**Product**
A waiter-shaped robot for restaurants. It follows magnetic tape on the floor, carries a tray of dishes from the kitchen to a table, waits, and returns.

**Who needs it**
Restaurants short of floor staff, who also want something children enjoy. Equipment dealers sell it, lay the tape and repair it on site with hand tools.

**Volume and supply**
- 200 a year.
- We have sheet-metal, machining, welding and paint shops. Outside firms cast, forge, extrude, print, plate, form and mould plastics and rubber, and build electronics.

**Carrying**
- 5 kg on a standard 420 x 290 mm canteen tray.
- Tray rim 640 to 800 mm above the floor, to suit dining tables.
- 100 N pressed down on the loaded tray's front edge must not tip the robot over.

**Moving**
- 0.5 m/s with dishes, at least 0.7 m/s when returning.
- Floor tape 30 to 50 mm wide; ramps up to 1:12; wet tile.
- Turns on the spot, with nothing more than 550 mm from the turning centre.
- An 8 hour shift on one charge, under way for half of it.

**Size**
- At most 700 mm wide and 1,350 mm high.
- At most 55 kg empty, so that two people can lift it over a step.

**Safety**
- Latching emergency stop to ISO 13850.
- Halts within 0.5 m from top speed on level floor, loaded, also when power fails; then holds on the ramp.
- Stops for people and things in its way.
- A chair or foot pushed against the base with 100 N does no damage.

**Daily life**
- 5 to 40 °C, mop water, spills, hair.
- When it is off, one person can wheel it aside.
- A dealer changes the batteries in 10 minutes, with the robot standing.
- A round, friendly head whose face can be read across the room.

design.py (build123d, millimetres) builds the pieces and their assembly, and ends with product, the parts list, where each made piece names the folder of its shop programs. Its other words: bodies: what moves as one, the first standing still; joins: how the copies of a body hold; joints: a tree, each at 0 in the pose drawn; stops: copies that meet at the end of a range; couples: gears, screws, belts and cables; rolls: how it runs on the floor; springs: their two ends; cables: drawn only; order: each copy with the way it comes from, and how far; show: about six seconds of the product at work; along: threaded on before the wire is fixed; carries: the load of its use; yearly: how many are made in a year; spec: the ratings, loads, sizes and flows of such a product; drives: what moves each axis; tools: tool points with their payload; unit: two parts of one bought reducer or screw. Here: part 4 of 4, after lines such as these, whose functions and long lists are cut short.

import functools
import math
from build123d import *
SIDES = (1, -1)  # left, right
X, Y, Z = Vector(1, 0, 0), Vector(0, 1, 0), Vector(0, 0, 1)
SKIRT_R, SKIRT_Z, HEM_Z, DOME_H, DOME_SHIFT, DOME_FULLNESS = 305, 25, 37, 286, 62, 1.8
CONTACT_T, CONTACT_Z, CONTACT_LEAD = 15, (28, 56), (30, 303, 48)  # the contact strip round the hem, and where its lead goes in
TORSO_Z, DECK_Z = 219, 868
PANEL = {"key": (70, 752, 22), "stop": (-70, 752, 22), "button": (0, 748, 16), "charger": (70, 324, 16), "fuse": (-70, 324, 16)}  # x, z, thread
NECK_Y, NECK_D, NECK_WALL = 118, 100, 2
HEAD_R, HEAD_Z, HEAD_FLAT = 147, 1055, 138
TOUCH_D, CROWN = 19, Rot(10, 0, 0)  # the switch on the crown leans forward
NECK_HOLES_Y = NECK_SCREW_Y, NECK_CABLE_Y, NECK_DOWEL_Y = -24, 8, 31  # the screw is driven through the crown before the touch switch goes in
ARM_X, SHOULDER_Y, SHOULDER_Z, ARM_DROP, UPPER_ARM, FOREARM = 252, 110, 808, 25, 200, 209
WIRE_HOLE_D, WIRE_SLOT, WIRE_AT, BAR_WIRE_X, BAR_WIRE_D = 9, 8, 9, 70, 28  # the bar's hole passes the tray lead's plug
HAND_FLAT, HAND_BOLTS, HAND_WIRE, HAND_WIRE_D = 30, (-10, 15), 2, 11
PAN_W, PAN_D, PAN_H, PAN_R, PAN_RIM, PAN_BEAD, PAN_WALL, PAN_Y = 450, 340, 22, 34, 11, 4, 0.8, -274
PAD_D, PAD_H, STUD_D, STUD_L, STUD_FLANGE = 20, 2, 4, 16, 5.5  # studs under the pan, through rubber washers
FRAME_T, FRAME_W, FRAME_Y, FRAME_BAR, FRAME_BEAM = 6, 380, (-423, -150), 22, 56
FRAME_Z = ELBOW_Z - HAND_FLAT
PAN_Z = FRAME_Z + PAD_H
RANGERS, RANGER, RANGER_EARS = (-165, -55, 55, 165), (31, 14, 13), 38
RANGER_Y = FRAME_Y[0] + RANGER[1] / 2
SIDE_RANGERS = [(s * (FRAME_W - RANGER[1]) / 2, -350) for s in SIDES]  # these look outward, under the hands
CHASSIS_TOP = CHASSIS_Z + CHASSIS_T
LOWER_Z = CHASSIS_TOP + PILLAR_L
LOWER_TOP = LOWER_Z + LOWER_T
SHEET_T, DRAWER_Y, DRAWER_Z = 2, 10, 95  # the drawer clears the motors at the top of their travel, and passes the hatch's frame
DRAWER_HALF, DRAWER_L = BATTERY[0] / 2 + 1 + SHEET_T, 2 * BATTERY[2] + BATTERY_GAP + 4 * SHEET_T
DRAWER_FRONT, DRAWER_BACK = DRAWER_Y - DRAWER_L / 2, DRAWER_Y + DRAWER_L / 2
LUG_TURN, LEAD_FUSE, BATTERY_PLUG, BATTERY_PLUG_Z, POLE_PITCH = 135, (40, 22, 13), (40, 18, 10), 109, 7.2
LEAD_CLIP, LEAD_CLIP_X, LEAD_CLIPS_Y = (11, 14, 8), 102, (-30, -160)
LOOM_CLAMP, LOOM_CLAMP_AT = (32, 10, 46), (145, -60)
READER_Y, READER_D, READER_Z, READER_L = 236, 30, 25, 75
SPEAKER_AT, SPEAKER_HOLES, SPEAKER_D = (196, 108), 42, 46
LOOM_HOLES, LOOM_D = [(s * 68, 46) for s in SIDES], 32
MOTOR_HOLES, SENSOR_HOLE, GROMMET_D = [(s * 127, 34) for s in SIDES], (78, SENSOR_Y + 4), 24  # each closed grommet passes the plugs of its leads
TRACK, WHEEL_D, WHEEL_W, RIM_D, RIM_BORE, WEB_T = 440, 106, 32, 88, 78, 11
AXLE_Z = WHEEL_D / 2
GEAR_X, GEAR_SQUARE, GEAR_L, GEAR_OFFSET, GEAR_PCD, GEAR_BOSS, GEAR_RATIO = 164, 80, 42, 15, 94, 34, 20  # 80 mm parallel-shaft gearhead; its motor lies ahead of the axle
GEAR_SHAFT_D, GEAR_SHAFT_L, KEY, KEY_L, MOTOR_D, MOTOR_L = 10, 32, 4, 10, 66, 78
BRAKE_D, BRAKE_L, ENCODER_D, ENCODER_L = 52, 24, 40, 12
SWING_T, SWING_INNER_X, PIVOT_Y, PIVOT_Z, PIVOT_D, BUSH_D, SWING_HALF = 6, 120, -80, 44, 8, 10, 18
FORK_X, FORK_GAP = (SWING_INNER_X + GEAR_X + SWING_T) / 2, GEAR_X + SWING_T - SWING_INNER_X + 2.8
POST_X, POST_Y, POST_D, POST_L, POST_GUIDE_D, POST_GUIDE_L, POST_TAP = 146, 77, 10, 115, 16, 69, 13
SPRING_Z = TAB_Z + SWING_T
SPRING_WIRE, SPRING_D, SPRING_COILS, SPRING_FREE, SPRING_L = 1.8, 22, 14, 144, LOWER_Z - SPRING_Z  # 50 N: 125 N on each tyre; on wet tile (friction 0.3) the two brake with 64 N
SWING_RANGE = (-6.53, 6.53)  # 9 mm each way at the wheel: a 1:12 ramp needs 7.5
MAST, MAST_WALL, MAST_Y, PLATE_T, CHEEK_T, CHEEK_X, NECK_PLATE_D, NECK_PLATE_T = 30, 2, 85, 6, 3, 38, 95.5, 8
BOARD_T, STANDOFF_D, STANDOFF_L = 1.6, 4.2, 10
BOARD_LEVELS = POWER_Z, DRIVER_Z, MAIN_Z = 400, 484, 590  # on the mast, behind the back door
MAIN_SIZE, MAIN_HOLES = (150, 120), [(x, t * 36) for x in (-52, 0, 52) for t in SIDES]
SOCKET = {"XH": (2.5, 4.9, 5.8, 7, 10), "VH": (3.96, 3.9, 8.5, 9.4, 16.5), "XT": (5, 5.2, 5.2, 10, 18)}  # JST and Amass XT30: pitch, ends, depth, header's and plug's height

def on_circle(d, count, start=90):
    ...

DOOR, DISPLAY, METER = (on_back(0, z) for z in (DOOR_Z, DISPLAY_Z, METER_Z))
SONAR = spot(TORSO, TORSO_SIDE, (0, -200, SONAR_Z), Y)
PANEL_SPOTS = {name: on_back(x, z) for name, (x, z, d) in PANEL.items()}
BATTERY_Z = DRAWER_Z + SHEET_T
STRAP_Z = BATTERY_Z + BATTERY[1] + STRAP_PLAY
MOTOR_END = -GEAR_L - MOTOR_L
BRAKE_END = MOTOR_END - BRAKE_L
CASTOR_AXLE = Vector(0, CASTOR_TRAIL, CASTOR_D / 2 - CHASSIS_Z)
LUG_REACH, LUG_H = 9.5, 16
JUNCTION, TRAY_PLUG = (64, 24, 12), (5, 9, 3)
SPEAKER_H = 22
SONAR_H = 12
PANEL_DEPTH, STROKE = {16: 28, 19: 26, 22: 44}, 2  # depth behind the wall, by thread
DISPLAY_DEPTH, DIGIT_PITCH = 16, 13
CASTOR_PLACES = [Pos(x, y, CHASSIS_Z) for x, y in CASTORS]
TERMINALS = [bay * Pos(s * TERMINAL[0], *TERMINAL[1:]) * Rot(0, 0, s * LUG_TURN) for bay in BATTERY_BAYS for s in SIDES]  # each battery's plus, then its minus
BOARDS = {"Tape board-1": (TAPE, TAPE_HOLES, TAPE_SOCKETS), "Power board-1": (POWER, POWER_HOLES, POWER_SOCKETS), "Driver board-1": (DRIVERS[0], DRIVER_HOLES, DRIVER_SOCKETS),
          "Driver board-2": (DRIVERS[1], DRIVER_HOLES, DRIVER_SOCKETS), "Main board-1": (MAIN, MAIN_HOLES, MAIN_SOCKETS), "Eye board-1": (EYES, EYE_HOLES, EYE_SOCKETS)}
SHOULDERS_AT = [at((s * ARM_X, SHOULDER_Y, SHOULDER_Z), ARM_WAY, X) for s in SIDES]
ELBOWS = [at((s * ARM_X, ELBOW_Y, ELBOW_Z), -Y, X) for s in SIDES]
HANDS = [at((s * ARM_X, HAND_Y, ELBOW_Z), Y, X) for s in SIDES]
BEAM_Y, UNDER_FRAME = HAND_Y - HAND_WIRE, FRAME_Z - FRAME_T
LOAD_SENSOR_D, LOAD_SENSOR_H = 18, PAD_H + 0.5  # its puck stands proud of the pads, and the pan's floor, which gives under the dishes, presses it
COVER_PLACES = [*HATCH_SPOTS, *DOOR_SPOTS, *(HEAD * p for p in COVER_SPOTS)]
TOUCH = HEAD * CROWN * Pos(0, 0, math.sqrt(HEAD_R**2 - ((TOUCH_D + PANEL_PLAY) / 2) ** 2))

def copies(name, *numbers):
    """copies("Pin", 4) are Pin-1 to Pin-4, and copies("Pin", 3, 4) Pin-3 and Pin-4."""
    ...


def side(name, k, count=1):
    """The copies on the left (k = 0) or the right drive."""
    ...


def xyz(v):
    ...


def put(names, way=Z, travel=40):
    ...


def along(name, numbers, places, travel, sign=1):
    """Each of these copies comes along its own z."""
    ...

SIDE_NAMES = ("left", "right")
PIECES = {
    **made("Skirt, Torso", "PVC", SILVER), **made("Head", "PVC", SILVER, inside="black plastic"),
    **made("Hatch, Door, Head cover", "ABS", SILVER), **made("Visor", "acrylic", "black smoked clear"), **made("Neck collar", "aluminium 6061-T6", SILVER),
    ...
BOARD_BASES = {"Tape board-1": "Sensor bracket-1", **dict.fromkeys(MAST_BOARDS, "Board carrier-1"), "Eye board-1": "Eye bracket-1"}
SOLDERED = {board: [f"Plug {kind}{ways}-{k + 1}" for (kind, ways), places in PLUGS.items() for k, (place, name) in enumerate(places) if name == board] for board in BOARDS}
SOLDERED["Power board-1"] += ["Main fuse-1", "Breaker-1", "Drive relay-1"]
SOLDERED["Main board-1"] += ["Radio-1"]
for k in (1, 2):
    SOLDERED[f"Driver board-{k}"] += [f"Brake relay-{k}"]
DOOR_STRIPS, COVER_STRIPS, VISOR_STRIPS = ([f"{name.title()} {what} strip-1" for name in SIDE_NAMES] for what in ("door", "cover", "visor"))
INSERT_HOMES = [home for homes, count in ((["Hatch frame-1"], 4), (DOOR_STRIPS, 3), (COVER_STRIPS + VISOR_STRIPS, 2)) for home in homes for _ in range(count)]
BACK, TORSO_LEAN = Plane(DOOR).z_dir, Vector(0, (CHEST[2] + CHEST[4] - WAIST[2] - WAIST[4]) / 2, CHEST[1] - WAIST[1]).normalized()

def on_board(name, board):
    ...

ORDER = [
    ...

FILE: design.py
    put("@hatch", -Y), put("Door-1", BACK), put("Head cover-1", Y), *along("Cover screw", range(1, len(COVER_PLACES) + 1), COVER_PLACES, 12),
    {"put": ["Scarf-1"], "in_place": "wound"}, put("Serving tray-1"), put("Tray liner-1"), put(copies("Bowl", 3) + ["Soup pot-1"] + copies("Chopstick", 2)),
]

JOINS = [
    *[[a, b, "weld"] for a, b in (("Mast-1", "Mast foot-1"), ("Gusset-1", "Mast-1"), ("Gusset-1", "Mast foot-1"), ("Saddle-1", "Mast-1"), *((cheek, plate) for cheek in copies("Cheek", 2) for plate in ("Saddle-1", "Neck plate-1")))],
    *[[f"Pivot bush-{k + 1}", f"{SIDE_NAMES[k // 2].title()} swing arm-1", "press"] for k in range(4)],
    *[[f"Bearing inner ring-{k + 1}", f"Axle-{k // 2 + 1}", "press"] for k in range(4)],
    *[[f"Tyre-{k}", f"Wheel hub-{k}", "glue"] for k in (1, 2)],
    *[[f"Pivot clip-{k}", f"Pivot pin-{k}", "snap"] for k in (1, 2)],
    *[[standoff, base, "press"] for board, base in BOARD_BASES.items() for standoff in on_board("Standoff", board)],  # self-clinching: the sheet flows into their undercut
    *[[part, board, "solder"] for board, parts in SOLDERED.items() for part in parts], *[[matrix, "Eye board-1", "solder"] for matrix in copies("Eye matrix", 2)],
    *[[f"Insert-{k + 1}", home, "press"] for k, home in enumerate(INSERT_HOMES)],
    *[[insert, f"{name.title()} hand-1", "press"] for k, name in enumerate(SIDE_NAMES) for insert in side("Hand insert", k, 2)],  # all inserts are knurled, and melted in with a hot tip
    *[[nut, "Skirt-1", "crimp"] for nut in copies("Rivet nut", 4)], *[[nut, "Mast-1", "crimp"] for nut in copies("Rivet nut", 5, 7)], *[[nut, "Torso-1", "crimp"] for nut in copies("Rivet nut", 8, 10)],
    ["Hatch frame-1", "Skirt-1", "glue"], *[[part, "Torso-1", "glue"] for part in (*DOOR_STRIPS, "Waist blend-1")], *[[strip, "Head-1", "glue"] for strip in COVER_STRIPS + VISOR_STRIPS],  # methacrylate
    *[[f"{tube}-{k + 1}", pod, "glue"] for k, name in enumerate(SIDE_NAMES) for tube, pod in (("Upper arm", f"Elbow ball-{k + 1}"), ("Forearm", f"Elbow ball-{k + 1}"), ("Forearm", f"{name.title()} hand-1"))],  # epoxy fills the sockets' play, and cures with the tray held level
    *[["Pan-1", stud, "weld"] for stud in copies("Pan stud", 4)],  # by capacitor discharge, which leaves no mark on top
    *[[f"Terminal boot-{k}", f"Terminal screw-{k}", "press"] for k in range(1, 5)], ["Neck dowel-1", "Neck plate-1", "press"],
    ["Contact strip-1", "Skirt-1", "glue"], ["Hatch seal-1", "Hatch-1", "glue"], ["Sonar-1", "Torso-1", "glue"], ["Table display-1", "Torso-1", "snap"], ["Battery meter-1", "Torso-1", "snap"],
    ["Table digits-1", "Table display-1", "glue"], ["Meter digits-1", "Battery meter-1", "glue"],  # each pair comes as one closed unit
    *[[part, "Battery cradle-1", "glue"] for part in (*copies("Battery pad", 2), *copies("Lead clip", 2), "Battery fuse-1", "Battery plug-1")],
    *[[f"{piece}-{k}", "Lower deck-1", how] for k in (1, 2) for piece, how in (("Loom clamp", "glue"), ("Cradle nut", "press"))],
    *[[part, "Tray frame-1", "glue"] for part in (*copies("Tray pad", 4), "Load sensor-1", "Junction block-1")],
    ["Serving tray-1", "Pan-1", "rests"], ["Tray liner-1", "Serving tray-1", "rests"], *[[dish, "Tray liner-1", "rests"] for dish in (*copies("Bowl", 3), "Soup pot-1", *copies("Chopstick", 2))], ["Scarf-1", "Torso-1", "rests"],
]

BODIES, JOINTS, STOPS = {"frame": ["Chassis plate-1"]}, [], []
for k, (s, name) in enumerate(zip(SIDES, SIDE_NAMES)):
    arm = f"{name.title()} swing arm-1"
    BODIES[f"{name} swing"] = [arm, *(c for piece, count in (("Pivot bush", 2), ("Gearhead", 1), ("Motor stator", 1), ("Motor brake", 1), ("Encoder", 1), ("Gearhead screw", 4), ("Bearing housing", 1), ("Housing screw", 3), ("Bearing outer ring", 2), ("Bearing cap", 1), ("Bearing cap screw", 3)) for c in side(piece, k, count))]
    BODIES[f"{name} wheel"] = [*side("Bearing inner ring", k, 2), *(f"{piece}-{k + 1}" for piece in ("Gearhead shaft", "Coupling hub", "Coupling set screw", "Coupling disc", "Axle", "Spacer", "Wheel key", "Wheel hub", "Tyre", "Wheel washer", "Wheel screw"))]
    BODIES[f"{name} rotor"] = side("Motor rotor", k)
    JOINTS += [{"name": f"{name} swing", "type": "hinge", "on": "frame", "moves": f"{name} swing", "at": [s * FORK_X, PIVOT_Y, PIVOT_Z], "axis": [1, 0, 0], "range": list(SWING_RANGE)},
               {"name": f"{name} wheel", "type": "hinge", "on": f"{name} swing", "moves": f"{name} wheel", "at": [s * TRACK / 2, 0, AXLE_Z], "axis": [1, 0, 0]},
               {"name": f"{name} rotor", "type": "hinge", "on": f"{name} swing", "moves": f"{name} rotor", "at": [s * (GEAR_X - GEAR_L), -GEAR_OFFSET, AXLE_Z], "axis": [1, 0, 0]}]
    STOPS += [{"joint": f"{name} swing", "at": angle, "between": [arm, other]} for angle, other in zip(SWING_RANGE, (f"Stop washer-{k + 1}", "Chassis plate-1"))]
for k, place in enumerate(CASTOR_PLACES, 1):
    BODIES[f"castor fork {k}"], BODIES[f"castor wheel {k}"] = [f"Castor fork-{k}"], [f"Castor wheel-{k}"]
    JOINTS += [{"name": f"castor swivel {k}", "type": "hinge", "on": "frame", "moves": f"castor fork {k}", "at": xyz(place.position), "axis": [0, 0, 1]},
               {"name": f"castor wheel {k}", "type": "hinge", "on": f"castor fork {k}", "moves": f"castor wheel {k}", "at": xyz(place.position + CASTOR_AXLE), "axis": [1, 0, 0]}]
for name, moving, fixed, place in (("stop knob", "Stop knob-1", "Emergency stop-1", PANEL_SPOTS["stop"]), ("table button", "Button cap-1", "Table button-1", PANEL_SPOTS["button"])):
    BODIES[name] = [moving]
    JOINTS += [{"name": name, "type": "slide", "on": "frame", "moves": name, "at": xyz(place.position), "axis": xyz(-Plane(place).z_dir), "range": [0, STROKE], "holds_by": [moving, fixed]}]
    STOPS += [{"joint": name, "at": STROKE, "between": [moving, fixed]}]
BODIES["key"] = ["Switch key-1"]
JOINTS += [{"name": "key", "type": "hinge", "on": "frame", "moves": "key", "at": xyz(PANEL_SPOTS["key"].position), "axis": xyz(Plane(PANEL_SPOTS["key"]).z_dir), "range": [0, 90], "holds_by": ["Switch key-1", "Key switch-1"]}]  # run, off at 45, and push, from which it springs back


def lead(d, *corners, finish="black rubber", ends_on="frame"):
    """A cable along the corners, each rounded to 3.3 diameters."""
    points = [Vector(p) for p in corners]
    ways = [(b - a).normalized() for a, b in zip(points, points[1:])]
    through = [(points[0], ways[0])]
    for corner, before, after in zip(points[1:], ways, ways[1:]):
        reach = max(3.3 * d * math.tan(math.radians(before.get_angle(after)) / 2), d)
        through += [(corner - before * reach, before), (corner + after * reach, after)]
    through.append((points[-1], ways[-1]))
    return {"d": d, "finish": finish, "through": [[ends_on if k >= len(through) - 2 else "frame", xyz(p), xyz(w)] for k, (p, w) in enumerate(through)]}


def out_of(place, z, rise, x=0):
    """A terminal, so far along the place's z, and the first corner of its cable."""
    return [(place * Pos(x, 0, z + more)).position for more in (0, rise)]


def plug(board, name, rise):
    place, holes, sockets = BOARDS[board]
    kind, ways, x, y = sockets[name]
    return out_of(place * Pos(x, y), BOARD_T + SOCKET[kind][4], rise)


def behind(place, depth, x=0):
    """The last corner and the terminal, behind a panel part."""
    return out_of(place, -depth, -22, x)[::-1]


def panel_lead(name):
    return behind(PANEL_SPOTS[name], PANEL_DEPTH[PANEL[name][2]])


LOOM_Z, LOOM_WAYS, LANE_X = STRAP_Z + 14, on_circle(15, 6, 0), MAIN_SIZE[0] / 2 + 5


def loom(s, n, board, name, rise=16):
    """From under the upper deck: through the nth place in a loom hole, up beside the mast, round the boards' edge and into a plug."""
    x, y = s * (LOOM_HOLES[0][0] + LOOM_WAYS[n][0]), LOOM_HOLES[0][1] + LOOM_WAYS[n][1]
    return [(x, y, LOOM_Z), (x, y, TORSO_Z + 40), *lane(s, n, board, name, rise)]


def lane(s, n, board, name, rise):
    end, corner = plug(board, name, rise)
    y = MAST_Y - 20 + 5 * n
    return [(s * LANE_X, y, POWER_Z - 30), (s * LANE_X, y, corner.Z), (s * LANE_X, corner.Y, corner.Z), corner, end]


def between(board, name, other, its_name, rise):
    return [*plug(board, name, rise), *plug(other, its_name, rise)[::-1]]


def from_main(name, y=146):
    top = plug("Main board-1", name, 0)[0]
    return [top, (top.X, y, top.Z)]


TAPE_PLUG = plug("Tape board-1", "control", 0)[0]
LEFT_SHOULDER, LEFT_ELBOW, LEFT_HAND = SHOULDERS_AT[0], ELBOWS[0], HANDS[0]
JUNCTION_Z = UNDER_FRAME - JUNCTION[2] / 2


def inside(place, x, y, z):
    return (place * Pos(x, y, z)).position


def battery_leads():
    """In the drawer, the link with its fuse and the pair to the plug; in the robot, the pair from that plug to the power board."""
    front_plus, front_minus, rear_plus, rear_minus = (out_of(place * Pos(0, LUG_REACH), LUG_H, 12) for place in TERMINALS)
    fuse_z, clip_z, plug_y = BATTERY_Z + LEAD_FUSE[2] / 2, LOWER_TOP + SHEET_T + LEAD_CLIP[2] / 2, DRAWER_FRONT - BATTERY_PLUG[2] / 2
    leads = []
    for s, start in zip(SIDES, (rear_minus, front_plus)):
        x = s * LEAD_FUSE[0] / 2
        leads += [lead(3.5, *start, (x + 13 * s, start[1].Y, start[1].Z), (x + 13 * s, DRAWER_Y, fuse_z), (x, DRAWER_Y, fuse_z), finish="red rubber")]
    for s, start, n, finish in zip(SIDES, (rear_plus, front_minus), (4, 5), ("red rubber", "black rubber")):
        x, z, clamp_x, clamp_z = LEAD_CLIP_X + 2 * s, BATTERY_PLUG_Z - s * POLE_PITCH / 2, -LOOM_CLAMP_AT[0] - 6 - 2 * s, LOWER_TOP + LOOM_CLAMP[2] - 14
        leads += [lead(3.5, *start, (x, start[1].Y, clip_z), (x, plug_y, clip_z), (x - 30, plug_y, z), (BATTERY_PLUG[0] / 2, plug_y, z), finish=finish),
                  lead(3.5, (-BATTERY_PLUG[0] / 2, plug_y, z), (clamp_x, plug_y, z), (clamp_x, plug_y + 30, clamp_z), (clamp_x, -20, clamp_z), *loom(-1, n, "Power board-1", "battery", 16 + 2 * s), finish=finish)]
    return leads


def drive_leads(k):
    """Those of motor, brake and encoder leave at the back, pass under the drawer, and rise beside it."""
    s, name, driver, (x, y) = SIDES[k], SIDE_NAMES[k], f"Driver board-{k + 1}", MOTOR_HOLES[k]
    leads = [lead(4.5, *between("Power board-1", f"{name} drive", driver, "supply", 24), finish="red rubber"), lead(4, *between("Main board-1", f"{name} drive", driver, "control", 32), finish="grey rubber")]
    for n, (socket, d, along_motor, case_d, finish) in enumerate((("motor", 4, MOTOR_END + 14, MOTOR_D, "black rubber"), ("brake", 3, BRAKE_END + BRAKE_L / 2, BRAKE_D, "yellow rubber"), ("encoder", 3.5, BRAKE_END - ENCODER_L / 2, ENCODER_D, "grey rubber"))):
        end_x, lane_y, beside = s * (GEAR_X + along_motor), y + 4.5 * (1 - n), s * (DRAWER_HALF + 10)
        leads += [lead(d, *loom(s, n, driver, socket)[::-1], (x, lane_y, LOOM_Z), (x, lane_y, LOWER_Z - 18), (beside, lane_y, DRAWER_Z + 8), (beside, lane_y, AXLE_Z), (end_x, lane_y, AXLE_Z), (end_x, case_d / 2 - GEAR_OFFSET, AXLE_Z),
                       finish=finish, ends_on=f"{name} swing")]
    return leads


# Supply rails
#   24 V, 10 A: two 12 V 22 Ah batteries in series, with a 15 A fuse in their link, by leads of 1.5 mm2 and the drawer's plug to the main fuse on the power board.
#     The charge socket feeds the rail through the 4 A charge fuse and a diode.
#   24 V logic, 1.1 A: from the 24 V rail through a resettable fuse, the key switch, and the low-voltage disconnect on the main board.
#     At 23.8 V at rest (70% drawn) the controller takes no more orders and trips it; at 22.9 V it trips by itself. Logic, sensors and meter are shed, and 0.13 mA flows until the charger has brought 24.2 V.
#   5 V, 1.3 A: step-down converter on the main board, from the logic rail.
#   24 V coils, 0.5 A: from the logic rail through the normally closed emergency stop and contact strip, and a transistor that the controller turns on only after a fresh press of the table button or the touch switch.
#     It holds the drive relay and both brake relays and lifts both brakes, so either one opens two contacts in each motor's circuit and applies the brakes.
#   24 V drives, 7 A: from the 24 V rail through the breaker and the drive relay. At each halt it bleeds under 5 V in 2 s. Before a start it must read low, or the relay has welded and the robot stays put;
#     only then does the controller switch on the 100 ohm that charge its 660 uF, see it read high, and close the relay.
# Loads
#   Each motor (1.6 A rated, 3.2 A limit): DRV8871 on its driver board, through the brake relay, by a two-core lead of 1 mm2.
#     The key, held at "push", lifts them with all else off; the brake relays leave the motors open, and the robot is wheeled with about 25 N.
#   Each encoder: its driver board, and on by the six-core control lead to the main board. A wheel that falls a fifth behind its speed for 50 ms has met something, and the controller drops the coils.
#   Tape board, card reader, speaker, contact strip, sonar, display, meter, key, stop and table button: a lead each to the main board, where key and stop share a plug.
#   Eye board: six-core lead through the neck; the touch switch plugs into it.
#   Six rangers and the load sensor: junction block, where the two at the sides share a core through a diode each, and an eight-core lead in a braided sleeve through the left arm and the shoulder bar, with a plug at each end.
CABLES = [
    *battery_leads(),
    *drive_leads(0), *drive_leads(1),
    lead(5, *between("Main board-1", "supply", "Power board-1", "supply", 31), finish="red rubber"),
    lead(4, *panel_lead("charger")[::-1], *lane(1, 6, "Power board-1", "charger", 18)),
    lead(3.5, *panel_lead("fuse")[::-1], *behind(PANEL_SPOTS["charger"], PANEL_DEPTH[PANEL["charger"][2]], 3), finish="red rubber"),
    lead(4, TAPE_PLUG, (TAPE_PLUG.X, TAPE_PLUG.Y, 88), (151, -176, 88), (151, -160, 175), (151, -20, 175), *loom(1, 5, "Main board-1", "tape"), finish="grey rubber"),
    lead(3, (*SPEAKER_AT, CHASSIS_TOP + SPEAKER_H), (*SPEAKER_AT, 150), (165, 62, LOOM_Z), *loom(1, 3, "Main board-1", "speaker", 21)),
    lead(3.5, (0, READER_Y, READER_Z + READER_L), (0, READER_Y, LOOM_Z), *loom(-1, 3, "Main board-1", "reader"), finish="grey rubber"),
    lead(3, CONTACT_LEAD, (30, 280, 48), (30, 280, 105), (40, 240, LOOM_Z), *loom(1, 4, "Main board-1", "hem"), finish="yellow rubber"),
    lead(4, *from_main("switches", 150), *panel_lead("key"), finish="red rubber"),
    lead(3.5, *from_main("switches"), *panel_lead("stop"), finish="yellow rubber"),
    lead(3, *from_main("button"), *panel_lead("button")),
    lead(3.5, *from_main("display"), *behind(DISPLAY, DISPLAY_DEPTH, -17), finish="grey rubber"),
    lead(3, *from_main("meter"), *behind(METER, DISPLAY_DEPTH, 12)),
    lead(3.5, *from_main("sonar"), (-63, 146, MAIN_Z + 88), (-63, 50, MAIN_Z + 88), *behind(SONAR, SONAR_H + BOARD_T), finish="grey rubber"),
    lead(4, *from_main("eyes"), (-20, 164, 740), (0, 162, 830), (0, NECK_Y + NECK_CABLE_Y, 880), (0, NECK_Y + NECK_CABLE_Y, 975), *plug("Eye board-1", "control", 36)[::-1], finish="grey rubber"),
    lead(3, *plug("Eye board-1", "touch", 32), *behind(TOUCH, PANEL_DEPTH[TOUCH_D])),
    lead(3.5, *from_main("tray"), (BAR_WIRE_X, 146, 690), (BAR_WIRE_X, SHOULDER_Y, 750), (BAR_WIRE_X, SHOULDER_Y, SHOULDER_Z), inside(LEFT_SHOULDER, -50, 0, WIRE_AT), inside(LEFT_SHOULDER, 6, 0, WIRE_AT), inside(LEFT_SHOULDER, 6, 0, 70),
         inside(LEFT_SHOULDER, 0, 6, 150), inside(LEFT_ELBOW, 0, 6, 1), inside(LEFT_ELBOW, 0, 6, 50), inside(LEFT_HAND, 8, -3, 36), inside(LEFT_HAND, 0.6, -3, -HAND_WIRE), (ARM_X + 0.6, BEAM_Y, UNDER_FRAME - 13),
         (ARM_X - 60, BEAM_Y, JUNCTION_Z), (JUNCTION[0] / 2 + TRAY_PLUG[0], BEAM_Y, JUNCTION_Z), finish="grey rubber"),
    *[lead(2.5, (x / 7, BEAM_Y - JUNCTION[1] / 2, JUNCTION_Z), (x / 7, BEAM_Y - 36, JUNCTION_Z), (x, RANGER_Y + 26, JUNCTION_Z), (x, RANGER_Y + RANGER[1] / 2, JUNCTION_Z)) for x in RANGERS],
    *[lead(2.5, (x / 6.3, BEAM_Y - JUNCTION[1] / 2, JUNCTION_Z), (x / 6.3, BEAM_Y - 36, JUNCTION_Z), (x * 0.8, y, JUNCTION_Z), (x - math.copysign(RANGER[1] / 2, x), y, JUNCTION_Z)) for x, y in SIDE_RANGERS],
    lead(1.4, (0, BEAM_Y + LOAD_SENSOR_D / 2, FRAME_Z + PAD_H / 2), (0, BEAM_Y + FRAME_BEAM / 2 + 7, FRAME_Z + PAD_H / 2), (0, BEAM_Y + FRAME_BEAM / 2 + 7, JUNCTION_Z), (0, BEAM_Y + JUNCTION[1] / 2, JUNCTION_Z)),
]

PAYLOAD = 5  # kg

product = {
    "name": "Restaurant waiter robot",
    "yearly": 200,
    "pieces": PIECES,
    "bodies": BODIES,
    "joins": JOINS,
    "joints": JOINTS,
    "stops": STOPS,
    "couples": [{"follows": f"{name} rotor", "drive": f"{name} wheel", "ratio": GEAR_RATIO, "between": [f"Motor rotor-{k}", f"Gearhead shaft-{k}"], "unit": True} for k, name in enumerate(SIDE_NAMES, 1)],
    "drives": [{"joint": f"{name} wheel", "by": [f"Motor stator-{k}", f"Motor rotor-{k}"], "rated": 1.47, "peak": 3, "speed": 900, "brake": True} for k, name in enumerate(SIDE_NAMES, 1)],
    "springs": [{"copy": f"Spring-{k + 1}", "from": [f"{SIDE_NAMES[k]} swing", [s * POST_X, POST_Y, SPRING_Z]], "to": ["frame", [s * POST_X, POST_Y, SPRING_Z + SPRING_L]]} for k, s in enumerate(SIDES)],
    "rolls": {"along": [0, -1, 0], "wheels": [*([f"{name} wheel", f"Tyre-{k}"] for k, name in enumerate(SIDE_NAMES, 1)), *([f"castor wheel {k}", f"Castor wheel-{k}"] for k in range(1, 5))]},
    "tools": [{"on": "Pan-1", "at": [0, PAN_Y, PAN_Z], "payload_kg": PAYLOAD}],
    "carries": [{"on": ["Pan-1"], "newtons": round(PAYLOAD * 9.81)}],
    "cables": CABLES,
    "order": ORDER,
    "show": [
        {"move": {"table button": STROKE}, "seconds": 0.3}, {"move": {"table button": 0}, "light": True, "seconds": 0.3},
        {"move": {"roll": 700}, "seconds": 2},
        {"move": {"left swing": 6, "right swing": 6}, "seconds": 0.3}, {"move": {"left swing": 0, "right swing": 0}, "seconds": 0.3},
        {"move": {f"castor swivel {k}": 180 for k in range(1, 5)}, "seconds": 0.8},
        {"move": {"roll": 0}, "seconds": 2},
    ],
    "spec": {"size": [2 * (SKIRT_R + CONTACT_T), None, HEAD_Z + HEAD_R], "grams": 42000, "volts": 24, "watts": 60, "run_hours": 8},
}
